Our crews look over tanks, culverts and boat hulls, and often send a diver where a look would do.
We want a small tethered inspection ROV: a swimming camera that one person carries, launches and flies from the surface.

1. Volume is 150 a year. Works cost is to stay under 2,500 euros each, and all tooling under 10,000 euros.
2. We make small turned and milled parts. We have no moulding press, and one fitter assembles the product.
3. Ready to dive, it passes a round opening of 250 mm. It is at most 450 mm long without the tether, and at most 3 kg.
4. It works to 50 m in fresh and salt water, is sealed to IP68, and stands air from -5 to 45 °C.
5. Our surface unit and tether stay: isolated 180 V DC, 110 W continuous, through 50 m of 3 mm coaxial cable with an aramid braid, which also carries commands and picture.
6. It moves ahead, astern, up and down, and turns on the spot. Sideways travel is not needed. It makes 0.7 m/s ahead in still water.
7. The operator can look 45 degrees above and below level, in unlit tanks.
8. A snagged tether may pull 500 N straight astern or 150 N sideways.
9. Weed or line that stops a propeller must neither burn out its motor nor let water in. Propeller guards take a knock of 100 N.
10. A propeller and the bearings it runs in can be changed on the quay with hand tools, without opening any dry space.
11. If power fails, it stays upright and rises by itself.
12. It can carry 100 g of extra instruments.

**Design reasoning**

**What fits through 250 mm**

Fifty metres of water is 0.5 MPa, and every dry space has to carry that. For speed I reckon a frontal area of about 0.016 m² and a drag coefficient of 1: 0.5 × 1000 × 0.016 × 0.7² = 3.9 N, plus something for the tether. That is work for small motors.

The opening decides the layout. I want a camera hull in the middle and a tube on each side, with a lamp in its nose and a propeller at its tail. Tube axes lie 71 mm off centre, so the 54 mm guards and their screw heads come to 199 mm. An open frame round this, with 12 mm bars and 10 mm of clearance, would be 199 + 2 × 22 = 243 mm wide: almost no room, and more weight. So I leave the frame out. Two acetal brackets, 8 mm thick, hold the three tubes and stand on polypropylene skids.

For depth control, a vertical propeller between hull and tube on each side would need 70 + 2 × (54 + 36) = 250 mm before any clearance, and a fourth motor. One propeller in a well through the float does the job. Its motor stands upright in the hull, which sets the hull's size: with 70 mm outside, 7 mm is left under the motor for its wires.

The well stands ahead of the centres of mass and buoyancy, by an estimated 34 mm. Moving it there would drive its motor into the boards, which start 24 mm behind its axis. So vertical thrust pitches the vehicle, which stays open; I come back to it below.

**A propeller shaft that pierces nothing**

A shaft through a lip seal is the simple drive, but silt wears the seal, and changing the bearings opens the motor space. I use a magnetic coupling. A brushed 24 V motor turns a steel bell with a ring magnet. Inside it, in the water, a smaller ring turns with the propeller. Between them stands an acetal thimble of 14 mm bore and 1 mm wall. Water inside stresses its wall by 0.5 × 7 / 1 = 3.5 MPa and its 1.5 mm floor by 0.75 × 0.5 × 7² / 1.5² = 8 MPa, where acetal yields near 65. Being plastic, it has no eddy-current loss.

The propeller, 46 mm across, needs an estimated 25 mN m for 6 N of thrust. The motor gives 30 mN m at 5,000 rpm and 50 at peak; the coupling should slip at about 100. Each bridge limits its motor to the rated 1.1 A after less than a second at 1.8 A, and the controller then cuts a fouled thruster.

The cost aim settles much here. All three thrusters share motor, sleeve, barrier cup and rotors, so 150 vehicles make batches of 450 turned parts. Propellers are sintered nylon and guards are turned acetal, because moulds for them would eat the tooling money. I keep that for one two-part aluminium mould for the foam float, a shape that would otherwise be milled from both sides 150 times.

Each guard hangs on three stainless struts, 4.8 mm thick at the root and 3.6 mm further out. An axial knock of 100 N on the rim beside a strut puts about 108 N on it. Where the tapped hole in its end stops, the lever is 6.5 mm: 108 × 6.5 / 4.15 mm³ = 169 MPa. At the seat the hexagon levers on its edge and puts 108 × 16.6 / 2.5 = 717 N on the stud's 2.35 mm neck, or 165 MPa. Both stay under the 205 MPa of soft 316, and cold-drawn bar adds some margin.

**Hull, dome and view**

The hull is 6061, turned from drawn tube, with 2 mm of wall along the stern. Hoop stress is 0.5 × 35 / 2 = 9 MPa. A long tube of that wall buckles near 4 MPa, eight times the working pressure. Side tubes go down to 1.5 mm along their waist.

A flat window would bring its own rim into the picture at 45 degrees. A hemispherical acrylic dome, 68 mm outside and 4 mm thick, looks the same at every tilt if the camera turns about its centre. A hobby servo does that through gears of 24 and 34 teeth. Some 40 g carried 10 mm off the axis needs 4 mN m; through the gears the servo gives 70 continuously. The lamps sit 71 mm to each side of the lens, so less of their light scatters straight back into it.

**Pull, heat and wires at the stern**

The tether pulls on an aluminium anchor of 12.7 mm diameter in the rear cap, and never on its own gland. A lace-on grip takes the load through a 110 mm strop, and the bight behind it stays slack. Sideways, 150 N acts 88 mm beyond the socket: 13.2 N m / 201 mm³ = 66 MPa, where 6061-T6 yields near 275. Astern, 500 N puts 50 MPa on the M3 cross screw in double shear, and 125 N on each of the four cap screws.

An isolated converter makes 24 V and loses 11 W. It sits on a 4.76 mm aluminium tray screwed to the cap. Over 64 mm of tray, taken as 32 mm wide like its rear tab, that costs 11 × 0.064 / (229 × 0.032 × 0.00476) = 20 K, and near 30 K with the joints, by estimate. The vertical motor's boss runs on down as a can round the motor sleeve and leads its heat to the water.

One four-core lead runs from a bulkhead connector in the cap to a potted gland in each side tube, and is pushed into keyholes in the bracket legs.

**Brackets that creep**

Acetal does not corrode and mills fast, but it gives under a clamp screw and moves with temperature. So each clamp screw has four disc springs with 0.6 mm of travel. The front bracket has to be open above the hull, for the well, and cannot clamp it. A dog-point screw in a blind socket keys it there and leaves 2 mm of hull wall.

**Putting it together**

The motor boss is welded into the hull before its bore and thread are cut. Brackets slide on from the stern, then the side tubes, clamp screws and side glands. Motor cartridges and cones follow, and the camera head slides in from the nose. The tray ends behind the vertical motor, so cap, tray and boards go in, and come out, as one unit. Lamps and dome close the vehicle, and a vacuum through the test port proves the hull's seals, though not the test plug's own or those of the side tubes, which are closed off from it and need a dip in a pressure tank, vehicle by vehicle. Skids, weights and float come last; one screw holds the float.

To service a propeller, the fitter unscrews its cone. Shaft, bushes and wet rotor come away with it, while the barrier cup stays in its bore on two O-rings. He must not pull the cup by accident. Only friction holds it against the magnets' pull, which is to be tested; if the cup moves, it needs a retaining ring or screw.

**Against the brief**

- Cost and tooling: not costed. The shared cartridge, turned parts and single mould serve them. Quotes, and one fitter's hours for 150 a year, are needed before release.
- Size: met. It passes a 200 mm circle and is 377 mm long from skid tips to anchor, of 450 allowed.
- Mass: met. The nominal figure is 2.0 kg; added up piece by piece, with ballast, leads and paint, I estimate 2.4 kg, under the limit of 3.
- Depth and IP68: the stresses are low; seals and foam are to be pressure-tested. Temperature range: to be tested.
- Supply: not yet shown for continuous running. Thrusters take 79 W, lamps 6 W, camera and servo about 3 W, converter losses 11 W: about 99 W, which leaves 11 W for the boards and the cable, whose losses must still be added up. Three motors starting together can exceed 110 W for under a second, which is to be tried on the surface unit; if it trips, the controller must start them in turn.
- Movements: ahead, astern and turning are met by the two side propellers; up and down stay open until the pitch below is mended. Speed: to be tested, with about 12 N of static thrust ahead.
- View: met, 50 degrees each way, though a wide lens that looks down will show the skid tips at both sides of the picture. Light: to be tested.
- Tether pulls: met, 66 MPa at worst in the anchor.
- Fouled propeller: no turning seal to leak; the current cut-out is to be tested. Guard knock: met, 169 MPa at worst in a strut.
- Bearing change: hand tools do for all three thrusters; that the cup stays in its bore is to be tested.
- Rising and staying upright: to be tested. I estimate only 0.1 N of lift in fresh water, with buoyancy 17 mm above mass. Salt water adds about 0.6 N, so trim changes with the site. A sinking tether can use up that 0.1 N: its weight in water must be found, and ballast taken off or foam added to suit.
- Instruments: met. Two 50 g front weights come off and leave their screws free.

The weak spot is pitch. Full vertical thrust gives 6 N × 34 mm = 0.20 N m against an estimated righting moment of 0.39 N m, or about 31 degrees. The camera can tilt to hold its target, but the lamps swing with the hull. Before release, ballast must hang lower or the controller cap the vertical thrust.

design.py (build123d, millimetres) builds the pieces and their assembly, and ends with product, the parts list, where each made piece names the folder of its shop programs. Its other words: bodies: what moves as one, the first standing still; joins: how the copies of a body hold; joints: a tree, each at 0 in the pose drawn; couples: gears, screws, belts and cables; order: each copy with the way it comes from, and how far; show: about six seconds of the product at work; yearly: how many are made in a year; spec: the ratings, loads, sizes and flows of such a product; drives: what moves each axis; tools: tool points with their payload; balances: it walks, flies, swims or balances; harnesses: wires and cables with their ends, holds and runs, cut to length. Part 1 of 3:

FILE: design.py
"""Small tethered inspection ROV: three magnetically coupled thrusters, two lamps and a tilting camera under a foam float."""
import functools
import math

from build123d import *


# Layout
HULL_Z = 58
SIDE_X, SIDE_Z = 71, 70
DOME_Y = -83
SLIP = 0.1  # play of a spigot in its bore
SINTER_SLIP = 0.25  # play in a hole of sintered nylon
BREAK = 0.3  # broken edge
LEAD_IN = 0.6  # chamfer at the start of a thread
CLEAR = {2: 2.4, 3: 3.4}  # clearance holes
SINK = {2: 4.5, 3: 6.7}  # countersinks, ISO 10642

# Static seals, all greased, by their cord: depth of a radial groove, its width, and depth of a face seat
SMALL_CORD, LARGE_CORD = 1.5, 2
GROOVE_DEPTH = {SMALL_CORD: 1.2, LARGE_CORD: 1.6}
GROOVE_W = {SMALL_CORD: 2, LARGE_CORD: 2.7}
FACE_DEPTH = {SMALL_CORD: 1.2, LARGE_CORD: 1.65}
RELIEF_W = 1.5  # thread relief
THREAD_ALLOWANCE = 0.2  # play cut into a pair of anodised threads, of which the coats take 0.08: it comes off the male, or half from an oversize tap
CORE = 1.1  # an inside thread is bored so many pitches under its size

# Dome and collar
DOME_D, DOME_WALL = 68, 4
DOME_FLANGE_D, DOME_FLANGE_T = 74.5, 4
COLLAR_D, COLLAR_L, COLLAR_LIP = 80, 14, 2.5
COLLAR_THREAD = 76  # M76 x 1

# Hull
HULL_D, HULL_BORE = 70, 63.5
HULL_L = 220
HULL_Y = DOME_Y + DOME_FLANGE_T
STERN_Y = HULL_Y + HULL_L
NOSE_SPIGOT_D, NOSE_THREAD_END = 67, 7.5
NOSE_BAND_D, NOSE_BAND_END = 74, 28
SEAL_BORE, SEAL_BORE_L, MOUTH_BORE, MOUTH_L = 66, 114, 66.8, 7.5  # bored deep, which lightens the stern
BOW_RECESSES = [(69.5, 10, 26), (66, 26, 35), (65, 47, HULL_L - SEAL_BORE_L)]  # lighten the bow, and leave lands for the camera frame
RAMP_L = 2.5  # leads the frame's O-ring onto its land
FRAME_SEAT_D, FRONT_RIB_D, REAR_RIB_D, RIB_W = 73, 75.6, 72.6, 2  # each bracket stands against a rib, which takes the tether's pull
KEY_D, KEY_L, DOG_D, DOG_L, KEY_DEPTH = 5, 12, 3.5, 2.5, 2  # a dog-point screw in a blind socket keys the hull against rolling and sliding
BOSS_D, BOSS_BELOW, BOSS_ABOVE = 40, 8.5, 8.5  # seat of the vertical thruster
BOSS_SPIGOT_D, BOSS_SHOULDER = 36, 1.5  # the shoulder lies so far below the seat, on two ledges in the hull
BOSS_THREAD, BOSS_PITCH, BOSS_THREAD_AT, WELL_THREAD_AT = 36, 1.5, 3.5, 3  # M36 x 1.5
CAN_D = 33.5  # the boss runs on down round the motor's sleeve, and leads its 11 W to the water
BOSS_SEAT_Z = HULL_Z + 29

# Rear cap
CAP_FLANGE_T, CAP_SPIGOT_L, CAP_POCKET_D, CAP_FLOOR = 2, 18, 59, 8
CAP_GROOVES = (9.6, 13.6)
CAP_SCREW_AT, CAP_SCREW_ANGLES, CAP_HOLE_L = 4.5, (30, 150, 210, 330), 8
PORT_R = 23
PORT_ANGLES = {"tether": 0, "port": 55, "starboard": -55, "sensor": 110, "test": -110}
PORT_THREAD, PORT_SEAT_D = 10, 13.5  # M10 x 1
GLAND_AF, GLAND_HEX_H, GLAND_STUD_L = 14.287, 5, 6.5  # 9/16 inch hexagon bar
GLAND_SHOULDER, GLAND_THREAD_AT = 1, 2.3  # the shoulder backs the O-ring against the water
CAP_STUD_L, TEST_PLUG_H = CAP_FLANGE_T + CAP_FLOOR, 8
GLAND_L, GLAND_NECK_D, GLAND_CUP_D, GLAND_CUP_L = 12, 12, 9.5, 11
LEAD_D, TETHER_D, CABLE_PLAY = 4.8, 3, 0.4
TETHER_GLAND_L, TETHER_NECK_D, TETHER_CUP_D, TETHER_CUP_L = 44, 8, 5.5, 34
LEAD_JACKET_AT, TETHER_JACKET_AT = 5, 26  # where the jackets end, inside the resin
LEAD_CORES_D, TETHER_CORES_D = 3.4, 1.7  # the bundles that run on through it
SOCKET_HEX_H, SOCKET_THREAD, SOCKET_NOSE_L, SOCKET_BORE = 5, 12, 9, 8  # underwater connector, M12 x 1 on its nose
LEAD_PLUG_D, LEAD_PLUG_L = 15, 30

# Tether sleeve, anchor and grip
SLEEVE_D, SLEEVE_L, SLEEVE_LAP = 11, 52, 10
BOOT_L, BOOT_TAPER_L, BOOT_TIP_D = 64, 12, 6
ANCHOR_D, ANCHOR_L, ANCHOR_TIP_D, ANCHOR_TAPER_L = 12.7, 113, 11, 30
ANCHOR_BOSS_D, ANCHOR_BOSS_H, ANCHOR_SCREW_AT = 19, 18, 9  # a socket as deep as the boss is high
EYE_AT, EYE_D, EYE_SINK_D, TANG_T, TANG_L = 106, 5, 7.5, 6, 14
GRIP_D, GRIP_L, GRIP_CORD, GRIP_EYE_R = 4.6, 60, 2, 4.5
STROP_L, BIGHT_L = 110, 155  # eye to grip, and tether from boot to grip: it bends on 8 diameters or more wherever the grip swings
TETHER_ANGLE, STROP_DROOP = 47, 4  # heading from x, and below the level

# Side tubes
TUBE_D, TUBE_L, TUBE_Y = 36, 128, -46
TUBE_BORE = 30
TUBE_THREAD, TUBE_THREAD_L = 34, 5  # M34 x 1
NUT_D, NUT_SKIRT = 37, 6  # bezel and tail cone where they screw on; bezel and collar are smooth, and take a strap wrench
CONE_SKIRT = TUBE_THREAD_L + RELIEF_W  # the tail cone seats on the tube's shoulder, metal on metal
FLANGE_D = 32.6  # of all that these two clamp
TUBE_PORT_AT, TUBE_PORT_FLAT, TUBE_PORT_FLAT_L = 26, 16.3, 18
TUBE_PORT_ANGLE = 45  # down and inward
BAND_BORE, BAND_L = 22, 16  # thick band that takes the gland
WAIST_BORE, WAIST_SPAN = 33, (37, 93)  # lightens the tube between band and motor sleeve

# Lamps
PLUG_FLANGE_T, PLUG_SPIGOT_D, PLUG_L = 2, 27, 8.5
PLUG_RECESS_D, PLUG_FLOOR, PLUG_WIRE_D = 24.4, 3.5, 8
LAMP_BOARD_D, LAMP_SCREW_R = 24, 8.5
WINDOW_T, LENS_D, LENS_RISE = 4, 27, 4
WINDOW_AT = PLUG_FLANGE_T + FACE_DEPTH[SMALL_CORD]
BEZEL_LIP = 1.5

# Thruster cartridge, measured from the seat of its barrier cup
CUP_FLANGE_T, CUP_BORE, CUP_L = 2, 25, 16
CROWN_D, CROWN_TOP = 28, 12  # centres the cone
KEEPER_AT = CUP_FLANGE_T + FACE_DEPTH[SMALL_CORD]  # the cone presses the cup onto its seat through an O-ring, and its torque passes the acetal by
PULL_GROOVE_D, PULL_GROOVE_AT, PULL_GROOVE_W = 25.4, 8.8, 1.6  # stands clear of the boss: the cartridge is drawn out by it
THIMBLE_D, THIMBLE_BORE, THIMBLE_FLOOR_T = 16, 14, 1.5
CUP_GROOVES = (1.6, 5.1)
CUP_THREAD, CUP_PITCH = 27, 0.75  # M27 x 0.75
MOUNT_AT, MOUNT_FACE_T, MOUNT_L = -10, 2.5, 24
MOTOR_D, MOTOR_L, MOTOR_PILOT_D, MOTOR_SCREW_R = 23, 42, 10, 8.5
MOTOR_SHAFT_D, MOTOR_SHAFT_L, MOTOR_FLAT = 3, 8, 1.2
MOTOR_AT = MOUNT_AT - MOUNT_FACE_T
AIR_GAP = 0.5
MAGNET_L, DRY_MAGNET_D, DRY_MAGNET_BORE, WET_MAGNET_D, WET_MAGNET_BORE = 8, 21, 17, 11, 5  # one ring inside the other: they slip at 0.1 N m, and pull on no bearing
ROTOR_D, DRY_DISC_T, DRY_HUB_D, DRY_HUB_L = 24, 1.5, 11, 4
DRY_AT = MOUNT_AT + AIR_GAP
THIMBLE_AT = DRY_AT + DRY_HUB_L + DRY_DISC_T + AIR_GAP
POTTING_T, WET_D, WET_BORE = 1, 13, 3
WET_AT = THIMBLE_AT + THIMBLE_FLOOR_T + AIR_GAP
MAGNET_AT = WET_AT + POTTING_T
WEB_AT = MAGNET_AT + MAGNET_L + AIR_GAP
CHAMBER_D, CHAMBER_TOP = CROWN_D + SLIP, 13
SHAFT_D, SHAFT_PLAY, KNURL_D, KNURL_L = 4, 0.03, 3.05, 5  # ground 5/32 inch bar
BUSH_D, BUSH_L, BUSH_FLANGE_D, BUSH_FLANGE_T = 5.5, 4, 9.5, 0.75
SHIM_D, SHIM_T, END_FLOAT = 8, 0.5, 0.3  # the shaft is drawn in the middle of its float
WET_T = CHAMBER_TOP - BUSH_FLANGE_T - END_FLOAT / 2 - SHIM_T - WET_AT
CLIP_GROOVE_D, CLIP_T = 3.2, 0.6  # DIN 6799
SHAFT_END_L, SHAFT_THREAD_L, SHAFT_RELIEF_W = 12, 6, 1.3
DRIVE_PIN_D, DRIVE_PIN_L, DRIVE_PIN_AT, WASHER_T = 1, 6, 1, 0.5

# Cones, struts, ducts and propellers, measured like the cartridge for the well; the side units reach further
TAIL_REACH = 21
NOSE_D, NOSE_END = 16, 24.5
SPANNER_AF, SPANNER_AT, SPANNER_W = 14, 32, 7  # flats that a tail cone is tightened by, to 8 N m
CONE_START, CONE_END, CONE_END_D, CONE_BLEND, CONE_BLEND_R = 3, 23, 27, 5, 6
FLUSH_D, FLUSH_AT = 3.2, 19
FLUSH_R = 10.5  # two holes in the roof of each rotor chamber, between the bush's flange and the wall
WELL_SHOULDER_D, WELL_SHOULDER_AT, WELL_CONE_TOP = 31, 14.8, 15.6
WELL_SKIRT_D = 34.3  # passes round the cup's flange and seats on the boss
DUCT_D, DUCT_BORE, DUCT_L, DUCT_AT, DUCT_LIP_R = 54, 48, 26, 15, 1.2
WELL_DUCT_L = 23  # its screws are sunk, to pass the float's well
STRUT_AT, STRUT_ANGLES, STRUT_LEAN = 19, (0, 120, 240), 20  # the side ducts' upper struts lean inboard
STRUT_D, STRUT_ROOT_D, STRUT_TAPER_L = 3.6, 4.8, 7  # it thickens toward the cone, as its moment grows
STRUT_AF, STRUT_HEX_H, STRUT_THREAD, STRUT_STUD_L, STRUT_RELIEF_W, STRUT_HOLE_L = 5, 3, 3, 4.7, 0.9, 6.5
STRUT_SEAT_R, STRUT_SEAT_L = 7.3, 8.7  # flats on the cone's nose, which set the struts' depth
STRUT_L = DUCT_BORE / 2 - 0.1 - STRUT_SEAT_R
CLIP_AT = NOSE_END + BUSH_FLANGE_T + END_FLOAT / 2 + SHIM_T
HUB_AT, HUB_D, HUB_L = 28, 8, 6
PROPELLER_D, BLADE_SPAN, BLADE_T, BLADE_CORNER_R = 46, 68, 1.4, 3
BLADE_RISE = {2: 3.6, 8: 5.4, 16: 5.7, 24: 5.7}  # leading to trailing edge, by radius: a pitch of 25, for about 6 N at 25 mN m
WELL_BLADE_ANGLE, SIDE_BLADE_ANGLE = 30, 15

# Brackets, skids and trim weights
BRACKET_T, FRONT_BRACKET_Y, REAR_BRACKET_Y = 8, 11, 67
HULL_RING_D, SIDE_RING_D = 82, 43
WEB_TOP, WEB_BOTTOM, SLIT_Z, SLIT_W, CLAMP_X, CLAMP_HOLE_L = 77, 51, 65.5, 2.6, 43.5, 25
DISC_D, DISC_BORE, DISC_T, DISC_H, DISCS = 8, 3.2, 0.4, 0.45, 4  # each 0.6 high when free: their 0.6 of travel follows the acetal as it warms and creeps
KEY_LUG_W, KEY_LUG_Z = 14, 11
BRACKET_R, GAP_ANGLE, LUG_W, LUG_TOP = 3.5, 48, 20, 105
LEG_W, LEAD_Z, LEAD_THROAT = 14, 37, 4
SKID_X, SKID_W, SKID_T = 38, 22, 6
SKID_FRONT_Y, SKID_REAR_Y = -88, 115
SKI_R, SKI_ANGLE, SKI_TIP_L, SKID_END_R = 25, 50, 14, 10
WEIGHT_W, WEIGHT_L, WEIGHT_T, WEIGHT_Y, WEIGHT_PITCH = 28, 36, 6.35, -69, 20
KEEL_WEIGHT_Y = -32  # a second pair, low behind the first, stiffens it against the vertical thrust
TRIM_PLATE_T = 3.04  # one under each front weight trims it level in fresh water
SKID_SCREW_YS = (FRONT_BRACKET_Y + BRACKET_T / 2, REAR_BRACKET_Y + BRACKET_T / 2, *[y + end * WEIGHT_PITCH / 2 for y in (KEEL_WEIGHT_Y, WEIGHT_Y) for end in (-1, 1)])

# Float: half outlines from nose to tail at four heights
SKIN_T = 0.4  # of sealer and paint: the foam is drawn bare, and each opening has room for it
KEEL_Z, WAIST_Z, DECK_FOOT_Z, DECK_Z = 87, 104, 128, 134
KEEL_PLAN = [(0, -82), (14, -77), (26, -63), (42, -35), (52, -6), (54, 22), (51, 60), (45, 100), (39, 138), (35, 164), (28, 175), (15, 179), (0, 180)]
WAIST_PLAN = [(0, -91), (17, -86), (31, -69), (47, -38), (60, -7), (63, 22), (58, 60), (52, 100), (46, 140), (40, 168), (32, 181), (17, 187), (0, 188)]
FOOT_PLAN = [(0, -54), (12, -51), (24, -42), (38, -24), (48, -1), (50, 21), (45, 50), (38, 80), (31, 104), (26, 119), (20, 127), (10, 130), (0, 130)]
DECK_PLAN = [(0, -47), (10, -44), (20, -36), (31, -21), (38, -1), (38, 19), (33, 46), (27, 74), (21, 97), (17, 110), (13, 116), (7, 118), (0, 118)]
WELL_D, WELL_THROAT_D, WELL_LIP_R = 59, 56.5, 1.5
WELL_BELL_D = 94  # lets the water out on both sides of the hull
FLOAT_SCREW_Y, RECESS_D, RECESS_DEPTH, RECESS_LIP_R = 52, 16, 11.5, 1
FLOAT_WASHER_D, FLOAT_WASHER_T = 15, 1.2
NOTCH_W, NOTCH_L, VENT_W = 27, 13, 4  # room for the rear bracket's lug, vented into the well
SPACER_D, SPACER_L = 8, 15  # takes the screw's force past the foam
CUSHION_BORE, CUSHION_D, CUSHION_T = 9, 14, 5  # soft rubber under the washer, squeezed 10% on bare foam and 24% on the skin
SADDLE_YS, TAIL_TROUGH_D = (105, 128), 92
POST_W, POST_L, POST_TOP, POST_SCREW_X, POST_SCREW_Z = 18, 23, 112, 5, 100
POST_BOTTOM = 95  # clear of the hull's rib

# Tray, converter and boards
TRAY_T, TRAY_W, TRAY_BEND_R, TRAY_FRONT_Y, TRAY_REAR_Y = 4.76, 38, 6, 29, 110  # thick, to lead the converter's 11 W into the rear cap
TRAY_Z = HULL_Z - 24
TRAY_TOP = TRAY_Z + TRAY_T
TAB_W, TAB_H, TAB_SCREW_X, TAB_SCREW_Z = 32, 28, 10, HULL_Z - 4
TAB_HOLE_L = 7  # blind in the rear cap, with the water behind them
TAB_Y = STERN_Y - CAP_FLOOR
BOARD_W, BOARD_L, BOARD_T, BOARD_Y = 50, 90, 1.6, 69
BOARD_HOLES = [(x, y) for y in (-33, 33) for x in (-14, 14)]
LOWER_STANDOFF_L, UPPER_STANDOFF_L, STANDOFF_AF = 15, 12, 5.5
POWER_Z = TRAY_TOP + LOWER_STANDOFF_L
CONTROL_Z = POWER_Z + BOARD_T + UPPER_STANDOFF_L
BRICK_W, BRICK_L, BRICK_H = 36.8, 57.9, 12.7  # quarter brick
BRICK_HOLES = [(x, y) for y in (-23.6, 23.6) for x in (-13.1, 13.1)]
# DOSA quarter brick, seen on its pins: 1 +in, 2 on/off, 3 -in, 4 -out, 5 -sense, 6 trim, 7 +sense, 8 +out
BRICK_PINS = [(x, 25.4) for x in (-7.62, 0, 7.62)] + [(x, -25.4) for x in (7.62, 3.81, 0, -3.81, -7.62)]
BRICK_PIN_DS, PIN_PLAY = (1, 1, 1, 1.6, 1, 1, 1, 1.6), 0.4
LINK_X, LINK_NETS = 6, ("+24V", "+24V", "+24V", "GND", "GND", "GND", "LINE", "+5V", "+12V")  # pin 1 and pin order of the link between the boards
DESICCANT_Y, PROBE_Y = 114, 104

# Camera head, measured from the dome's centre
TILT = 50
CAMERA_W, CAMERA_AT, CAMERA_LENS_D, CAMERA_LENS_L, CAMERA_SOCKET_H = 32, -4, 14, 18, 4.2
CAMERA_HOLES = [(x, z) for z in (-13.5, 13.5) for x in (-13.5, 13.5)]
CRADLE_W, CRADLE_BACK, CRADLE_FLOOR, CRADLE_RIM, CRADLE_WINDOW = 36, 3, -2.5, -6.5, 22
STOP_R, STOP_D, GEAR_SCREW_R = 11.5, 4, 9
MODULE, TILT_TEETH, SERVO_TEETH, BACKLASH = 1, 34, 24, 0.1
TILT_GEAR_T, SERVO_GEAR_T, SPLINE_D, SPLINE_GRIP = 3, 4, 4.8, 2.5
GEAR_SPAN = MODULE * (TILT_TEETH + SERVO_TEETH) / 2
CHEEK_X, CHEEK_T, CHEEK_H, CHEEK_STEP_Y, END_PLAY = 23.2, 3, 9, 11, 0.25
PIVOT_D, PIVOT_L, PIVOT_THREAD_L, TRUNNION_D, INSERT_D, INSERT_L = 4, 4, 4.5, 8, 4, 4  # DIN 923 M3
BULKHEAD_Y, BULKHEAD_T = 43, 5
YOKE_W, YOKE_AT, YOKE_T = 28, 21, 4  # meets the motor boss, which sets the frame's depth and keeps it upright
EAR_X, EAR_Y = 31, DOME_FLANGE_T + 0.4  # the dome's flange stands before these ears
PILOT_D = 1.7  # for 2.2 mm thread-forming screws
SERVO_L, SERVO_W, SERVO_AXIS, SERVO_UP, SERVO_DOWN = 22.8, 12.2, 6.1, 6.8, 15.9
SERVO_EARS, SERVO_EAR_T, SERVO_HOLES = 32.3, 2.5, (-19.2, 8.6)
SERVO_COLLAR_D, SERVO_COLLAR_TOP, SPLINE_TOP = 11.6, 10.8, 13.8
SERVO_X = CRADLE_W / 2 + SPLINE_GRIP - SPLINE_TOP
WIRE_WINDOW_X, WIRE_WINDOW_W, WIRE_WINDOW_H = -17.5, 11, 22

ON_BASE = (Align.CENTER, Align.CENTER, Align.MIN)
UNDER = (Align.CENTER, Align.CENTER, Align.MAX)


def half_section(*corners, rounds=()):
    """The sketch of a turned piece from its corners (diameter, z), each with its chamfer if it has one; rounds are corners with a radius."""
    with BuildSketch(Plane.XZ) as section:
        with BuildLine():
            Polyline([(d / 2, z) for d, z, *_ in corners], close=True)
        make_face()
        for d, z, *edge in corners:
            if edge:
                chamfer(section.vertices().sort_by_distance((d / 2, z, 0))[0], edge[0])
        for d, z, r in rounds:
            fillet(section.vertices().sort_by_distance((d / 2, z, 0))[0], r)
    return section.sketch


def ring_section(inner_d, outer_d, z0, z1):
    return half_section((inner_d, z0), (outer_d, z0), (outer_d, z1), (inner_d, z1))


def seal_groove(bore, cord, below):
    """A radial O-ring groove that starts so far below z = 0."""
    return ring_section(bore - 2 * GROOVE_DEPTH[cord], bore, -below, -below - GROOVE_W[cord])


def radial(angle, r, z):
    """A place on a turned piece whose z points outward."""
    return Rot(0, 0, angle) * Pos(r, 0, z) * Rot(0, 90, 0)


def polar(r, angle):
    return r * math.cos(math.radians(angle)), r * math.sin(math.radians(angle))


# Pressure hull

def make_hull():
    seat, front, rear = FACE_DEPTH[LARGE_CORD], FRONT_BRACKET_Y - HULL_Y, REAR_BRACKET_Y - HULL_Y
    ramp_d, _, ramp_at = BOW_RECESSES[1]
    with BuildPart() as hull:
        revolve(half_section(
            (HULL_BORE, 0), (NOSE_SPIGOT_D, 0, BREAK), (NOSE_SPIGOT_D, seat), (COLLAR_THREAD, seat, LEAD_IN), (COLLAR_THREAD, NOSE_THREAD_END, LEAD_IN),
            (NOSE_BAND_D, NOSE_THREAD_END), (NOSE_BAND_D, NOSE_BAND_END, 1), (HULL_D, NOSE_BAND_END), (HULL_D, HULL_L, LEAD_IN),
            (MOUTH_BORE, HULL_L, BREAK), (MOUTH_BORE, HULL_L - MOUTH_L), (SEAL_BORE, HULL_L - MOUTH_L - 1.5),
            (SEAL_BORE, HULL_L - SEAL_BORE_L), (HULL_BORE, HULL_L - SEAL_BORE_L)), Axis.Z)
        for d, start, end in BOW_RECESSES:
            revolve(ring_section(0, d, start, end), Axis.Z, mode=Mode.SUBTRACT)
        revolve(half_section((HULL_BORE, ramp_at), (ramp_d, ramp_at), (HULL_BORE, ramp_at + RAMP_L)), Axis.Z, mode=Mode.SUBTRACT)
        revolve(half_section((HULL_D, front), (FRAME_SEAT_D - SLIP, front), (FRAME_SEAT_D - SLIP, front + BRACKET_T, LEAD_IN), (HULL_D, front + BRACKET_T)), Axis.Z)
        for d, end in ((FRONT_RIB_D, front), (REAR_RIB_D, rear)):
            revolve(ring_section(HULL_D, d, end - RIB_W, end), Axis.Z)
        with Locations(radial(180, FRAME_SEAT_D / 2, front + BRACKET_T / 2)):
            Hole((DOG_D + SLIP) / 2, KEY_DEPTH)
        with Locations(radial(0, HULL_D / 2, -HULL_Y)):
            CounterBoreHole((BOSS_SPIGOT_D + 4 * SLIP) / 2, BOSS_D / 2, HULL_Z + HULL_D / 2 - BOSS_SEAT_Z + BOSS_SHOULDER, HULL_D / 2)
        with Locations(*[radial(a, HULL_D / 2, HULL_L - CAP_SCREW_AT) for a in CAP_SCREW_ANGLES]):
            Hole(CLEAR[3] / 2, 5)
    return hull.part


def make_motor_boss():
    outer, relief, foot = BOSS_D - SLIP, BOSS_THREAD + 0.2, MOUNT_AT - MOUNT_L
    with BuildPart() as boss:
        revolve(half_section(
            (TUBE_BORE, foot, LEAD_IN), (CAN_D, foot, BREAK), (CAN_D, -BOSS_BELOW),
            (BOSS_SPIGOT_D, -BOSS_BELOW, BREAK), (BOSS_SPIGOT_D, -BOSS_SHOULDER), (outer, -BOSS_SHOULDER, BREAK), (outer, BOSS_ABOVE, BREAK),
            (BOSS_THREAD, BOSS_ABOVE), (BOSS_THREAD, BOSS_THREAD_AT), (relief, BOSS_THREAD_AT), (relief, 0), (TUBE_BORE + 0.8, 0), (TUBE_BORE, -0.7)), Axis.Z)
    return boss.part


def make_dome():
    with BuildPart() as dome:
        with BuildSketch(Plane.XZ):
            Circle(DOME_D / 2)
            Circle(DOME_D / 2 - DOME_WALL, mode=Mode.SUBTRACT)
            Rectangle(DOME_D, DOME_D, align=Align.MIN, mode=Mode.INTERSECT)
        revolve(axis=Axis.Z)
        bore = DOME_D - 2 * DOME_WALL
        revolve(half_section((bore, 0), (bore, -DOME_FLANGE_T), (DOME_FLANGE_D, -DOME_FLANGE_T, BREAK), (DOME_FLANGE_D, 0, BREAK)), Axis.Z)
    return dome.part


def make_dome_collar():
    end, register = COLLAR_LIP - COLLAR_L, COLLAR_THREAD - CORE
    with BuildPart() as collar:
        revolve(half_section(
            (DOME_D + 0.6, 0), (DOME_D + 0.6, COLLAR_LIP), (COLLAR_D, COLLAR_LIP, 0.8), (COLLAR_D, end, BREAK),
            (COLLAR_THREAD, end), (COLLAR_THREAD, -2), (register, -2), (register, 0)), Axis.Z)
        revolve(ring_section(register, COLLAR_THREAD + 0.2, -2, -DOME_FLANGE_T), Axis.Z, mode=Mode.SUBTRACT)  # thread relief
    return collar.part


def make_rear_cap():
    step, top = MOUTH_L - 0.2, CAP_FLANGE_T + ANCHOR_BOSS_H
    with BuildPart() as cap:
        revolve(half_section(
            (0, CAP_FLANGE_T), (ANCHOR_D + SLIP, CAP_FLANGE_T), (ANCHOR_D + SLIP, top, LEAD_IN), (ANCHOR_BOSS_D, top, LEAD_IN), (ANCHOR_BOSS_D, CAP_FLANGE_T),
            (HULL_D, CAP_FLANGE_T, 1), (HULL_D, 0), (MOUTH_BORE - 2 * SLIP, 0), (MOUTH_BORE - 2 * SLIP, -step), (SEAL_BORE - SLIP, -step - 0.5),
            (SEAL_BORE - SLIP, -CAP_SPIGOT_L, LEAD_IN), (CAP_POCKET_D, -CAP_SPIGOT_L, BREAK), (CAP_POCKET_D, -CAP_FLOOR), (0, -CAP_FLOOR)), Axis.Z)
        for below in CAP_GROOVES:
            revolve(seal_groove(SEAL_BORE, LARGE_CORD, below), Axis.Z, mode=Mode.SUBTRACT)
        with Locations(*[(*polar(PORT_R, a), CAP_FLANGE_T) for a in PORT_ANGLES.values()]):
            CounterBoreHole(PORT_THREAD / 2, PORT_SEAT_D / 2, FACE_DEPTH[SMALL_CORD])
        with Locations(radial(0, 0, CAP_FLANGE_T + ANCHOR_SCREW_AT)):
            Hole(CLEAR[3] / 2)
        with Locations(*[(TAB_SCREW_Z - HULL_Z, side * TAB_SCREW_X, -CAP_FLOOR) for side in (1, -1)]):
            Hole(3 / 2, TAB_HOLE_L)
        with Locations(*[radial(a, MOUTH_BORE / 2, -CAP_SCREW_AT) for a in CAP_SCREW_ANGLES]):
            Hole(3 / 2, CAP_HOLE_L)
    return cap.part


def port_plug(stud_l, head_h):
    """A hexagon head and stud for an M10 x 1 port."""
    root = PORT_THREAD - 1.3
    with BuildPart() as body:
        with BuildSketch():
            RegularPolygon(GLAND_AF / 2, 6, major_radius=False)
        extrude(amount=head_h)
        revolve(half_section((0, -stud_l), (PORT_THREAD, -stud_l, LEAD_IN), (PORT_THREAD, 0), (0, 0)), Axis.Z)
        revolve(ring_section(root, PORT_THREAD, -GLAND_SHOULDER, -GLAND_THREAD_AT), Axis.Z, mode=Mode.SUBTRACT)  # thread relief
    return body.part


def gland(cable_d, stud_l, length, neck_d, cup_d, cup_l):
    """A potted penetrator."""
    plug = port_plug(stud_l, GLAND_HEX_H)
    with BuildPart() as body:
        add(plug)
        revolve(half_section((0, 0), (neck_d, 0), (neck_d, length, BREAK), (0, length)), Axis.Z)
        with Locations((0, 0, length)):
            CounterBoreHole((cable_d + CABLE_PLAY) / 2, cup_d / 2, cup_l)
    return body.part


def make_gland():
    return gland(LEAD_D, GLAND_STUD_L, GLAND_L, GLAND_NECK_D, GLAND_CUP_D, GLAND_CUP_L)


def make_tether_gland():
    return gland(TETHER_D, CAP_STUD_L, TETHER_GLAND_L, TETHER_NECK_D, TETHER_CUP_D, TETHER_CUP_L)


def make_test_plug():
    return port_plug(CAP_STUD_L, TEST_PLUG_H)


def make_tether_sleeve():
    with BuildPart() as sleeve:
        revolve(half_section((TETHER_NECK_D + SLIP, 0), (SLEEVE_D, 0), (SLEEVE_D, SLEEVE_L, 0.8), (TETHER_NECK_D + SLIP, SLEEVE_L)), Axis.Z)
    return sleeve.part


def make_tether_boot():
    bore = TETHER_D + CABLE_PLAY
    with BuildPart() as boot:
        revolve(half_section((bore, 0), (TETHER_NECK_D, 0), (TETHER_NECK_D, BOOT_L - BOOT_TAPER_L), (BOOT_TIP_D, BOOT_L), (bore, BOOT_L)), Axis.Z)
    return boot.part


def make_tether_anchor():
    """It stands at full section in the rear cap's socket, where a cross screw holds it."""
    with BuildPart() as anchor:
        revolve(half_section((0, 0), (ANCHOR_D, 0, LEAD_IN), (ANCHOR_D, ANCHOR_L - ANCHOR_TAPER_L), (ANCHOR_TIP_D, ANCHOR_L - TANG_L),
                             (ANCHOR_TIP_D, ANCHOR_L, 2), (0, ANCHOR_L)), Axis.Z)
        with Locations(*[radial(a, TANG_T / 2, ANCHOR_L) for a in (0, 180)]):
            Box(2 * TANG_L, ANCHOR_D, ANCHOR_D, align=ON_BASE, mode=Mode.SUBTRACT)
        with Locations(*[radial(a, TANG_T / 2, EYE_AT) for a in (0, 180)]):
            CounterSinkHole(EYE_D / 2, EYE_SINK_D / 2, TANG_T, 90)
        with Locations(radial(0, 0, ANCHOR_SCREW_AT)):
            Hole(3 / 2)
    return anchor.part


# Side units

def make_side_tube():
    neck = TUBE_THREAD_L + RELIEF_W
    band = (TUBE_PORT_AT - BAND_L / 2, TUBE_PORT_AT + BAND_L / 2)
    with BuildPart() as tube:
        revolve(half_section(
            (TUBE_BORE, 1), (TUBE_BORE + 0.7, 0), (TUBE_THREAD, 0, LEAD_IN), (TUBE_THREAD, neck), (TUBE_D, neck, BREAK),
            (TUBE_D, TUBE_L - neck, BREAK), (TUBE_THREAD, TUBE_L - neck), (TUBE_THREAD, TUBE_L, LEAD_IN), (TUBE_BORE + 0.7, TUBE_L), (TUBE_BORE, TUBE_L - 1),
            (TUBE_BORE, band[1]), (BAND_BORE, band[1]), (BAND_BORE, band[0], 1), (TUBE_BORE, band[0])), Axis.Z)
        revolve(ring_section(BAND_BORE, WAIST_BORE, *WAIST_SPAN), Axis.Z, mode=Mode.SUBTRACT)
        for z in (TUBE_THREAD_L, TUBE_L - neck):
            revolve(ring_section(TUBE_THREAD - 1.3, TUBE_D, z, z + RELIEF_W), Axis.Z, mode=Mode.SUBTRACT)
        with Locations(radial(0, TUBE_PORT_FLAT, TUBE_PORT_AT)):
            Box(TUBE_PORT_FLAT_L, TUBE_D, 5, align=ON_BASE, mode=Mode.SUBTRACT)
            CounterBoreHole(PORT_THREAD / 2, PORT_SEAT_D / 2, FACE_DEPTH[SMALL_CORD], 10)
    return tube.part


def make_heat_plug():
    with BuildPart() as plug:
        revolve(half_section(
            (PLUG_WIRE_D, -PLUG_L), (TUBE_BORE - SLIP, -PLUG_L, LEAD_IN), (TUBE_BORE - SLIP, 0), (FLANGE_D, 0), (FLANGE_D, PLUG_FLANGE_T, BREAK),
            (PLUG_SPIGOT_D, PLUG_FLANGE_T), (PLUG_SPIGOT_D, WINDOW_AT), (PLUG_RECESS_D, WINDOW_AT), (PLUG_RECESS_D, -PLUG_FLOOR), (PLUG_WIRE_D, -PLUG_FLOOR)), Axis.Z)
        revolve(seal_groove(TUBE_BORE, SMALL_CORD, CUP_GROOVES[0]), Axis.Z, mode=Mode.SUBTRACT)
        with PolarLocations(LAMP_SCREW_R, 2):
            Hole(2 / 2)
    return plug.part


def make_lamp_window():
    with BuildPart() as window:
        revolve(half_section((0, 0), (FLANGE_D, 0, BREAK), (FLANGE_D, WINDOW_T, BREAK), (0, WINDOW_T)), Axis.Z)
        lens_r = (LENS_D ** 2 / 4 + LENS_RISE ** 2) / (2 * LENS_RISE)
        with BuildSketch(Plane.XZ):
            with Locations((0, WINDOW_T + LENS_RISE - lens_r)):
                Circle(lens_r)
            with Locations((0, WINDOW_T)):
                Rectangle(LENS_D, LENS_D, align=Align.MIN, mode=Mode.INTERSECT)
        revolve(axis=Axis.Z)
    return window.part


def make_lamp_bezel():
    seat, register = WINDOW_AT + WINDOW_T, TUBE_THREAD - CORE
    with BuildPart() as bezel:
        revolve(half_section(
            (TUBE_THREAD, -NUT_SKIRT), (NUT_D, -NUT_SKIRT, BREAK), (NUT_D, seat + BEZEL_LIP, 1), (LENS_D + 1, seat + BEZEL_LIP),
            (LENS_D + 1, seat), (register, seat), (register, 2), (TUBE_THREAD + 0.2, 2), (TUBE_THREAD + 0.2, 0), (TUBE_THREAD, 0)), Axis.Z)
    return bezel.part


def make_lamp_board():
    with BuildPart() as board:
        Cylinder(LAMP_BOARD_D / 2, BOARD_T, align=ON_BASE)
        with PolarLocations(LAMP_SCREW_R, 2):
            Hole(2.2 / 2)
    return board.part


# Thrusters

def make_barrier_cup():
    """Its thimble dips between the two magnet rings, with the water inside."""
    relief, floor = MOUNT_AT + 0.3, THIMBLE_AT + THIMBLE_FLOOR_T
    with BuildPart() as cup:
        revolve(half_section(
            (0, floor), (THIMBLE_BORE, floor), (THIMBLE_BORE, CROWN_TOP, LEAD_IN), (CROWN_D, CROWN_TOP, BREAK), (CROWN_D, CUP_FLANGE_T),
            (FLANGE_D, CUP_FLANGE_T, BREAK), (FLANGE_D, 0), (TUBE_BORE - SLIP, 0), (TUBE_BORE - SLIP, -CUP_L, BREAK),
            (CUP_THREAD, -CUP_L), (CUP_THREAD, relief - RELIEF_W), (CUP_THREAD + 0.2, relief - RELIEF_W), (CUP_THREAD + 0.2, relief),
            (CUP_BORE, relief), (CUP_BORE, WEB_AT), (THIMBLE_D, WEB_AT), (THIMBLE_D, THIMBLE_AT), (0, THIMBLE_AT)), Axis.Z)
        for below in CUP_GROOVES:
            revolve(seal_groove(TUBE_BORE, SMALL_CORD, below), Axis.Z, mode=Mode.SUBTRACT)
        revolve(ring_section(PULL_GROOVE_D, FLANGE_D, PULL_GROOVE_AT, PULL_GROOVE_AT + PULL_GROOVE_W), Axis.Z, mode=Mode.SUBTRACT)
    return cup.part


def make_motor_sleeve():
    shoulder = -CUP_L - MOUNT_AT
    with BuildPart() as sleeve:
        revolve(half_section(
            (MOTOR_PILOT_D, 0), (CUP_THREAD, 0, 0.5), (CUP_THREAD, shoulder + RELIEF_W), (CUP_THREAD - 1, shoulder + RELIEF_W), (CUP_THREAD - 1, shoulder),
            (TUBE_BORE - SLIP, shoulder), (TUBE_BORE - SLIP, -MOUNT_L, LEAD_IN), (MOTOR_D + SLIP, -MOUNT_L, BREAK),
            (MOTOR_D + SLIP, -MOUNT_FACE_T), (MOTOR_PILOT_D, -MOUNT_FACE_T)), Axis.Z)
        with PolarLocations(MOTOR_SCREW_R, 3):
            CounterSinkHole(CLEAR[2] / 2, SINK[2] / 2, MOUNT_FACE_T, 90)
    return sleeve.part


def make_dry_rotor():
    """A steel bell round the outer magnet ring."""
    floor, seat = DRY_HUB_L + DRY_DISC_T, MAGNET_AT - DRY_AT
    with BuildPart() as rotor:
        revolve(half_section(
            (MOTOR_SHAFT_D, 0), (DRY_HUB_D, 0), (DRY_HUB_D, DRY_HUB_L), (ROTOR_D, DRY_HUB_L, BREAK), (ROTOR_D, seat + MAGNET_L),
            (DRY_MAGNET_D + SLIP, seat + MAGNET_L, BREAK), (DRY_MAGNET_D + SLIP, seat), (DRY_MAGNET_D - 1, seat), (DRY_MAGNET_D - 1, floor), (MOTOR_SHAFT_D, floor)), Axis.Z)
        with Locations(radial(0, 0, DRY_HUB_L / 2)):
            Cylinder(2.5 / 2, DRY_HUB_D, align=ON_BASE, mode=Mode.SUBTRACT)  # M2.5 set screw
    return rotor.part


def make_wet_rotor():
    """A can that the inner magnet ring is potted in."""
    seat = POTTING_T + MAGNET_L
    with BuildPart() as rotor:
        revolve(half_section((WET_MAGNET_D + SLIP, 0), (WET_D, 0, BREAK), (WET_D, WET_T, LEAD_IN), (WET_BORE, WET_T), (WET_BORE, seat), (WET_MAGNET_D + SLIP, seat)), Axis.Z)
    return rotor.part


def propeller_shaft(reach):
    """The nut clamps the propeller between two washers against a full shoulder; a cross pin drives it."""
    d, shoulder, step = SHAFT_D - SHAFT_PLAY, WET_AT + WET_T, HUB_AT - WASHER_T + reach
    end = step + SHAFT_END_L
    with BuildPart() as shaft:
        revolve(half_section(
            (0, shoulder - KNURL_L), (KNURL_D, shoulder - KNURL_L, BREAK), (KNURL_D, shoulder), (d, shoulder), (d, step), (3, step), (3, end, 0.4), (0, end)), Axis.Z)
        revolve(ring_section(CLIP_GROOVE_D, SHAFT_D, CLIP_AT + reach, CLIP_AT + reach + CLIP_T + 0.05), Axis.Z, mode=Mode.SUBTRACT)
        revolve(ring_section(2.35, SHAFT_D, end - SHAFT_THREAD_L - SHAFT_RELIEF_W, end - SHAFT_THREAD_L), Axis.Z, mode=Mode.SUBTRACT)  # relief of the M3 thread
        with Locations(radial(0, 0, HUB_AT + DRIVE_PIN_AT + reach)):
            Hole((DRIVE_PIN_D + SLIP / 2) / 2)
    return shaft.part


def make_side_shaft():
    return propeller_shaft(TAIL_REACH)


def make_well_shaft():
    return propeller_shaft(0)


def strut_seats(reach):
    """What is cut from a cone's nose for its struts: three flats, each with a tapped hole."""
    with BuildPart() as seats:
        with Locations(*[radial(a, STRUT_SEAT_R, NOSE_END + reach) for a in STRUT_ANGLES]):
            Box(2 * STRUT_SEAT_L, NOSE_D, 2, align=ON_BASE)
        with Locations(*[radial(a, 0, STRUT_AT + reach) for a in STRUT_ANGLES]):
            Cylinder(STRUT_THREAD / 2, NOSE_D / 2, align=ON_BASE)
    return seats.part


def make_tail_cone():
    end, register, relief = NOSE_END + TAIL_REACH, TUBE_THREAD - CORE, TUBE_THREAD + 0.2
    with BuildPart() as cone:
        revolve(half_section(
            (TUBE_THREAD, -CONE_SKIRT), (NUT_D, -CONE_SKIRT, BREAK), (NUT_D, CONE_START), (CONE_END_D, CONE_END), (NOSE_D, CONE_END + CONE_BLEND), (NOSE_D, end, 1.5),
            (BUSH_D, end), (BUSH_D, CHAMBER_TOP), (CHAMBER_D, CHAMBER_TOP), (CHAMBER_D, KEEPER_AT), (register, KEEPER_AT),
            (register, CUP_FLANGE_T), (relief, CUP_FLANGE_T), (relief, 0), (TUBE_THREAD, 0), rounds=[(CONE_END_D, CONE_END, CONE_BLEND_R)]), Axis.Z)
        add(strut_seats(TAIL_REACH), mode=Mode.SUBTRACT)
        with Locations(*[radial(a, SPANNER_AF / 2, SPANNER_AT) for a in (0, 180)]):
            Box(SPANNER_W, NOSE_D, 2, align=ON_BASE, mode=Mode.SUBTRACT)
        with Locations(radial(0, 0, FLUSH_AT)):
            Cylinder(FLUSH_D / 2, NUT_D, mode=Mode.SUBTRACT)  # water reaches the bushes
        with Locations((0, 0, CHAMBER_TOP)), PolarLocations(FLUSH_R, 2):
            Cylinder(FLUSH_D / 2, FLUSH_AT - CHAMBER_TOP, align=ON_BASE, mode=Mode.SUBTRACT)  # the wet rotor's chamber floods and drains by one, and breathes by the other
    return cone.part


def make_well_cone():
    with BuildPart() as cone:
        revolve(half_section(
            (CHAMBER_D, KEEPER_AT), (FLANGE_D + SLIP, KEEPER_AT), (FLANGE_D + SLIP, 0), (WELL_SKIRT_D, 0), (WELL_SKIRT_D, WELL_THREAD_AT),
            (BOSS_THREAD, WELL_THREAD_AT, LEAD_IN), (BOSS_THREAD, BOSS_ABOVE), (WELL_SHOULDER_D, WELL_SHOULDER_AT),
            (NOSE_D, WELL_CONE_TOP), (NOSE_D, NOSE_END, 1.5), (BUSH_D, NOSE_END), (BUSH_D, CHAMBER_TOP), (CHAMBER_D, CHAMBER_TOP)), Axis.Z)
        add(strut_seats(0), mode=Mode.SUBTRACT)
        with PolarLocations(FLUSH_R, 2, 90):
            Hole(FLUSH_D / 2)  # for flushing, and for a pin spanner
    return cone.part


def make_strut():
    """From its shoulder: a hexagon seats on the cone and is tightened there, so no thread stands free."""
    with BuildPart() as strut:
        revolve(half_section((0, -STRUT_STUD_L), (STRUT_THREAD, -STRUT_STUD_L, BREAK), (STRUT_THREAD, 0), (STRUT_ROOT_D, STRUT_HEX_H),
                             (STRUT_D, STRUT_HEX_H + STRUT_TAPER_L), (STRUT_D, STRUT_L), (0, STRUT_L)), Axis.Z)
        add(hexagon(STRUT_AF, STRUT_HEX_H))
        revolve(ring_section(2.35, STRUT_THREAD, -STRUT_RELIEF_W, 0), Axis.Z, mode=Mode.SUBTRACT)  # thread relief
        with Locations((0, 0, STRUT_L)):
            Hole(2 / 2, STRUT_HOLE_L)
    return strut.part


def shroud(length):
    with BuildPart() as duct:
        revolve(ring_section(DUCT_BORE, DUCT_D, 0, length), Axis.Z)
        fillet(duct.edges().filter_by(GeomType.CIRCLE), DUCT_LIP_R)
    return duct.part


def make_duct():
    with BuildPart() as duct:
        add(shroud(DUCT_L))
        with Locations(*[radial(a, DUCT_D / 2, STRUT_AT - DUCT_AT) for a in STRUT_ANGLES]):
            Hole(CLEAR[2] / 2, 5)
    return duct.part


def make_well_duct():
    with BuildPart() as duct:
        add(shroud(WELL_DUCT_L))
        with Locations(*[radial(a, DUCT_D / 2, STRUT_AT - DUCT_AT) for a in STRUT_ANGLES]):
            CounterSinkHole(CLEAR[2] / 2, SINK[2] / 2, 5, 90)
    return duct.part


@functools.cache
def make_right_propeller():
    half_span = math.radians(BLADE_SPAN / 2)
    with BuildPart() as blade:
        for r, rise in BLADE_RISE.items():
            width = 2 * r * math.tan(half_span) + 1.5
            with BuildSketch(Plane.YZ.offset(r)):
                with Locations((0, HUB_L / 2)):
                    SlotOverall(math.hypot(width, rise) + 1, BLADE_T, rotation=math.degrees(math.atan2(rise, width)))
        loft()
        with BuildSketch() as fan:
            Polygon((-2, 0), polar(PROPELLER_D, -BLADE_SPAN / 2), polar(PROPELLER_D, BLADE_SPAN / 2), align=None)
            Circle(PROPELLER_D / 2, mode=Mode.INTERSECT)
            fillet([v for v in fan.vertices() if abs(v.Y) > HUB_D], BLADE_CORNER_R)
        extrude(amount=DUCT_L, both=True, mode=Mode.INTERSECT)
    with BuildPart() as propeller:
        Cylinder(HUB_D / 2, HUB_L, align=ON_BASE, rotation=(0, 0, 90))
        with PolarLocations(0, 2):
            add(blade.part)
        Hole((3 + SINTER_SLIP) / 2)
        with BuildSketch():  # pocket that shuts the drive pin in
            Rectangle(DRIVE_PIN_L + SINTER_SLIP, DRIVE_PIN_D + SLIP)
        extrude(amount=DRIVE_PIN_AT + DRIVE_PIN_D, mode=Mode.SUBTRACT)
    return propeller.part


def make_left_propeller():
    with BuildPart() as propeller:
        add(make_right_propeller())
        mirror(about=Plane.XZ, mode=Mode.REPLACE)
    return propeller.part


# Brackets, skids and float

def bracket_outline(front):
    """Three rings on two legs, as seen from ahead, with a lug below for the key screw or above for the float post."""
    with BuildSketch() as outline:
        with Locations((0, HULL_Z)):
            Circle(HULL_RING_D / 2)
        for side in (1, -1):
            with Locations((side * SIDE_X, SIDE_Z)):
                Circle(SIDE_RING_D / 2)
            with Locations((side * SKID_X, SKID_T)):
                Rectangle(LEG_W, HULL_Z - SKID_T, align=ON_BASE[1:])
        with Locations((0, WEB_BOTTOM)):
            Rectangle(2 * SIDE_X, WEB_TOP - WEB_BOTTOM, align=ON_BASE[1:])
            if not front:
                Rectangle(LUG_W, LUG_TOP - WEB_BOTTOM, align=ON_BASE[1:])
        if front:
            with Locations((0, KEY_LUG_Z)):
                Rectangle(KEY_LUG_W, HULL_Z - KEY_LUG_Z, align=ON_BASE[1:])
        fillet([v for v in outline.vertices() if v.Y > SKID_T + 1 and abs(v.X) < SIDE_X], BRACKET_R)
    return outline.sketch


def bracket(front):
    """One slit and one screw a side close the rings. The front bracket is open above the hull, where the well is: it clamps only the side tubes, and is keyed to the hull."""
    outline = bracket_outline(front)
    with BuildPart() as plate:
        with BuildSketch():
            add(outline)
            with Locations((0, HULL_Z)):
                Circle((FRAME_SEAT_D if front else HULL_D) / 2, mode=Mode.SUBTRACT)
                if front:
                    Polygon((0, 0), polar(2 * HULL_D, GAP_ANGLE), polar(2 * HULL_D, 180 - GAP_ANGLE), align=None, mode=Mode.SUBTRACT)
            with Locations((SIDE_X, SIDE_Z), (-SIDE_X, SIDE_Z)):
                Circle(TUBE_D / 2, mode=Mode.SUBTRACT)
            with Locations((0, SLIT_Z)):
                Rectangle(2 * SIDE_X, SLIT_W, mode=Mode.SUBTRACT)
            for side in (1, -1):  # keyholes that the side leads are pushed into
                with Locations((side * SKID_X, LEAD_Z)):
                    Circle(LEAD_D / 2, mode=Mode.SUBTRACT)
                    with Locations((side * LEG_W / 2, 0)):
                        Rectangle(LEG_W, LEAD_THROAT, mode=Mode.SUBTRACT)
        extrude(amount=-BRACKET_T)
        for side in (1, -1):
            with Locations(Location((side * CLAMP_X, WEB_TOP, -BRACKET_T / 2), (-90, 0, 0))):
                CounterBoreHole(3 / 2, CLEAR[3] / 2, WEB_TOP - SLIT_Z, CLAMP_HOLE_L)
            with Locations(Location((side * SKID_X, SKID_T, -BRACKET_T / 2), (90, 0, 0))):
                Hole(3 / 2, 9)
        if front:
            with Locations(Location((0, KEY_LUG_Z, -BRACKET_T / 2), (90, 0, 0))):
                Hole(KEY_D / 2, KEY_L)
        else:
            with Locations((POST_SCREW_X, POST_SCREW_Z), (-POST_SCREW_X, POST_SCREW_Z)):
                Hole(CLEAR[3] / 2)
    return plate.part


def make_front_bracket():
    return bracket(front=True)


def make_rear_bracket():
    return bracket(front=False)

def make_float_post():
    with BuildPart() as post:
        with BuildSketch():
            with Locations((0, -POST_L / 2)):
                RectangleRounded(POST_W, POST_L, 1.5)
        extrude(amount=POST_BOTTOM - POST_TOP)
        with Locations((0, FLOAT_SCREW_Y - REAR_BRACKET_Y)):
            Hole(5 / 2)
        with Locations(*[Location((side * POST_SCREW_X, 0, POST_SCREW_Z - POST_TOP), (-90, 0, 0)) for side in (1, -1)]):
            Hole(3 / 2, 10.5)
    return post.part


def make_skid():
    """Its origin lies under the start of the upturned tip."""
    bend_axis = Axis((0, 0, SKID_T + SKI_R), (-1, 0, 0))
    with BuildPart() as skid:
        with BuildSketch() as runner:
            Rectangle(SKID_W, SKID_REAR_Y - SKID_FRONT_Y, align=ON_BASE[1:])
            fillet(runner.vertices().group_by(Axis.Y)[-1], SKID_END_R)
        extrude(amount=SKID_T)
        revolve(skid.faces().sort_by(Axis.Y)[0], bend_axis, SKI_ANGLE)
        with BuildSketch(Plane(Pos(bend_axis.position) * Rot(-SKI_ANGLE, 0, 0) * Pos(-bend_axis.position))) as tip:
            Rectangle(SKID_W, SKI_TIP_L, align=UNDER[1:])
            fillet(tip.vertices().group_by(Axis.Y)[0], SKID_END_R)
        extrude(amount=SKID_T)
        with Locations(*[Location((0, y - SKID_FRONT_Y, 0), (180, 0, 0)) for y in SKID_SCREW_YS]):
            CounterSinkHole(CLEAR[3] / 2, SINK[3] / 2, SKID_T, 90)
    return skid.part


def ballast(thickness, hole_d):
    with BuildPart() as weight:
        with BuildSketch():
            RectangleRounded(WEIGHT_W, WEIGHT_L, 2)
            with GridLocations(0, WEIGHT_PITCH, 1, 2):
                Circle(hole_d / 2, mode=Mode.SUBTRACT)
        extrude(amount=thickness)
    return weight.part


def make_trim_weight():
    return ballast(WEIGHT_T, 3)


def make_trim_plate():
    return ballast(TRIM_PLATE_T, CLEAR[3])


def waterline(start, end, share, z):
    """The float's outline at height z, so far on the way from one plan to another."""
    half = [(xa + (xb - xa) * share, ya + (yb - ya) * share) for (xa, ya), (xb, yb) in zip(start, end)]
    ring = [Vector(x, y, z) for x, y in half] + [Vector(-x, y, z) for x, y in half[-2:0:-1]]
    steps = [math.dist(p, q) for p, q in zip(WAIST_PLAN, WAIST_PLAN[1:])]
    steps += steps[::-1]
    return Face(Wire([Edge.make_spline(ring, periodic=True, parameters=[sum(steps[:k]) for k in range(len(ring) + 1)])]))


def shoulder(plan, z, sweep=75, draft=0.08):
    """Outlines that round over from the float's waist, where its mould parts, to a plan at height z."""
    full = math.radians(sweep)
    return [waterline(WAIST_PLAN, plan, (1 - draft) * (1 - math.cos(t)) / (1 - math.cos(full)) + draft * t / full, WAIST_Z + (z - WAIST_Z) * math.sin(t) / math.sin(full))
            for t in (full * k / 5 for k in range(6))]


def well_section():
    return half_section((0, DECK_Z + 1), (WELL_D + 2 * SKIN_T, DECK_Z + 1), (WELL_THROAT_D + 2 * SKIN_T, WAIST_Z), (WELL_BELL_D, KEEL_Z - 1), (0, KEEL_Z - 1))


def make_float():
    """It lies on two saddles, the hull's nose band and its stern, and the post keys it."""
    floor, collar, ring = DECK_Z - RECESS_DEPTH, DOME_Y + COLLAR_L - COLLAR_LIP, REAR_BRACKET_Y
    room = SKIN_T + 0.25
    with BuildPart() as trough:  # along y
        revolve(half_section(
            (0, -HULL_L), (COLLAR_D + 2, -HULL_L), (COLLAR_D + 2, collar + 1), (NOSE_BAND_D, collar + 2), (NOSE_BAND_D, ring - 2),
            (HULL_RING_D + 2, ring - 1.5), (HULL_RING_D + 2, ring + BRACKET_T + 1), (HULL_D + 2, ring + BRACKET_T + 2),
            *[(HULL_D, y) for y in SADDLE_YS], (COLLAR_D - 4, SADDLE_YS[1] + 3), (TAIL_TROUGH_D, HULL_L), (0, HULL_L)), Axis.Z)
    with BuildPart() as body:
        loft(shoulder(FOOT_PLAN, DECK_FOOT_Z))
        loft([waterline(FOOT_PLAN, DECK_PLAN, share, DECK_FOOT_Z + (DECK_Z - DECK_FOOT_Z) * rise) for share, rise in ((0, 0), (0.45, 0.7), (1, 1))])
        loft(shoulder(KEEL_PLAN, KEEL_Z))
        revolve(well_section(), Axis.Z, mode=Mode.SUBTRACT)
        with Locations(Location((0, 0, HULL_Z), (-90, 0, 0))):
            add(trough.part, mode=Mode.SUBTRACT)
        for top, width, front, length in ((POST_TOP + 1, POST_W + 2 * room, ring - POST_L - room, POST_L + 2 * room), (LUG_TOP + 1, NOTCH_W, ring - 1, NOTCH_L),
                                          (POST_TOP + 2, VENT_W, 0, ring + 3)):  # the post's socket, the lug's notch and their vent
            with BuildSketch(Plane.XY.offset(top)):
                with Locations((0, front)):
                    RectangleRounded(width, length, 1, align=ON_BASE[1:])
            extrude(amount=KEEL_Z - top, taper=-1, mode=Mode.SUBTRACT)
        with Locations((0, FLOAT_SCREW_Y, floor)):
            Cone(RECESS_D / 2 + SKIN_T - 0.2, RECESS_D / 2 + SKIN_T + 0.3, 2 * RECESS_DEPTH, align=ON_BASE, mode=Mode.SUBTRACT)
            Cone(SPACER_D / 2 + room + 0.2, SPACER_D / 2 + room, floor - POST_TOP, align=UNDER, mode=Mode.SUBTRACT)  # widens downward, the way its core draws
        recess_lip, well_lip = body.edges().filter_by(GeomType.CIRCLE).group_by(Axis.Z)[-1].sort_by(SortBy.RADIUS)
        fillet(well_lip, WELL_LIP_R)
        fillet(recess_lip, RECESS_LIP_R)
    return body.part


# Tray, boards and camera head

def make_tray():
    """Its underside lies on z = 0, with y as in the vehicle. It ends behind the vertical motor, so it draws out with the rear cap."""
    with BuildPart() as tray:
        with Locations((0, TRAY_FRONT_Y)):
            Box(TRAY_W, TRAY_REAR_Y - TRAY_FRONT_Y, TRAY_T, align=(Align.CENTER, Align.MIN, Align.MIN))
        with BuildSketch(Plane.YZ) as tab:
            Polygon((TRAY_REAR_Y, 0), (TAB_Y, 0), (TAB_Y, TAB_H), (TAB_Y - TRAY_T, TAB_H), (TAB_Y - TRAY_T, TRAY_T), (TRAY_REAR_Y, TRAY_T), align=None)
            fillet(tab.vertices().sort_by_distance((TAB_Y - TRAY_T, TRAY_T, 0))[0], TRAY_BEND_R)
            fillet(tab.vertices().sort_by_distance((TAB_Y, 0, 0))[0], TRAY_BEND_R + TRAY_T)
        extrude(amount=TAB_W / 2, both=True)
        with Locations(*[(x, BOARD_Y + y) for x, y in BOARD_HOLES + BRICK_HOLES]):
            Hole(CLEAR[3] / 2)
        with Locations(*[Location((side * TAB_SCREW_X, TAB_Y, TAB_SCREW_Z - TRAY_Z), (90, 0, 0)) for side in (1, -1)]):
            Hole(CLEAR[3] / 2, TRAY_T)
    return tray.part


def main_board(pins=()):
    with BuildPart() as board:
        with BuildSketch():
            Rectangle(BOARD_W, BOARD_L)
            with Locations(*BOARD_HOLES):
                Circle(3.2 / 2, mode=Mode.SUBTRACT)
            for place, d in pins:
                with Locations(place):
                    Circle((d + PIN_PLAY) / 2, mode=Mode.SUBTRACT)
        extrude(amount=BOARD_T)
    return board.part


def make_power_board():
    return main_board(zip(BRICK_PINS, BRICK_PIN_DS))


def make_control_board():
    return main_board()


def make_camera_frame():
    outer = CHEEK_X + CHEEK_T
    with BuildPart() as frame:
        with BuildSketch(Plane.XZ.offset(-BULKHEAD_Y)):  # bulkhead, which an O-ring holds snug in the hull
            Circle(HULL_BORE / 2 - 0.35)
            with Locations((WIRE_WINDOW_X, 2)):
                RectangleRounded(WIRE_WINDOW_W, WIRE_WINDOW_H, 2, mode=Mode.SUBTRACT)
        extrude(amount=-BULKHEAD_T)
        with BuildSketch(Plane.XZ.offset(-BULKHEAD_Y - BULKHEAD_T / 2)):
            Circle(HULL_BORE / 2)
            Circle(HULL_BORE / 2 - GROOVE_DEPTH[SMALL_CORD], mode=Mode.SUBTRACT)
        extrude(amount=GROOVE_W[SMALL_CORD] / 2, both=True, mode=Mode.SUBTRACT)
        with BuildSketch(Plane.XY.offset(YOKE_AT)):
            with Locations((0, BULKHEAD_Y)):
                Rectangle(YOKE_W, -DOME_Y - BULKHEAD_Y - BOSS_SPIGOT_D / 2 + 5, align=ON_BASE[1:])
            with Locations((0, -DOME_Y)):
                Circle(BOSS_SPIGOT_D / 2, mode=Mode.SUBTRACT)
        extrude(amount=YOKE_T)
        with BuildSketch():  # cheeks, stepped out round the servo's gear
            Polygon((CHEEK_X, 0), (outer, 0), (outer, EAR_Y), (EAR_X, EAR_Y), (EAR_X, CHEEK_STEP_Y - 3), (outer + CHEEK_T, CHEEK_STEP_Y), (outer + CHEEK_T, BULKHEAD_Y),
                    (outer, BULKHEAD_Y), (outer, CHEEK_STEP_Y + 3), (CHEEK_X, CHEEK_STEP_Y), align=None)
            mirror(about=Plane.YZ)
        extrude(amount=CHEEK_H / 2, both=True)
        with Locations(radial(0, CHEEK_X, 0), radial(180, CHEEK_X, 0)):
            Cylinder(CHEEK_H / 2, CHEEK_T, align=ON_BASE)
            Hole((PIVOT_D + SINTER_SLIP) / 2, CHEEK_T)
        with Locations(Pos(0, GEAR_SPAN, 0) * radial(0, outer, 0)):
            Hole(5 / 2, CHEEK_T)  # the driver's way to the gear's screw
        for z in SERVO_HOLES:  # posts under the servo's ears
            with Locations((SERVO_X, BULKHEAD_Y, z + math.copysign(0.8, z))):
                Box(7, BULKHEAD_Y - GEAR_SPAN + 4, 6, align=(Align.MAX, Align.MAX, Align.CENTER))
            with Locations(Pos(0, GEAR_SPAN, 0) * radial(0, SERVO_X, z)):
                Hole(PILOT_D / 2, 7)
    return frame.part
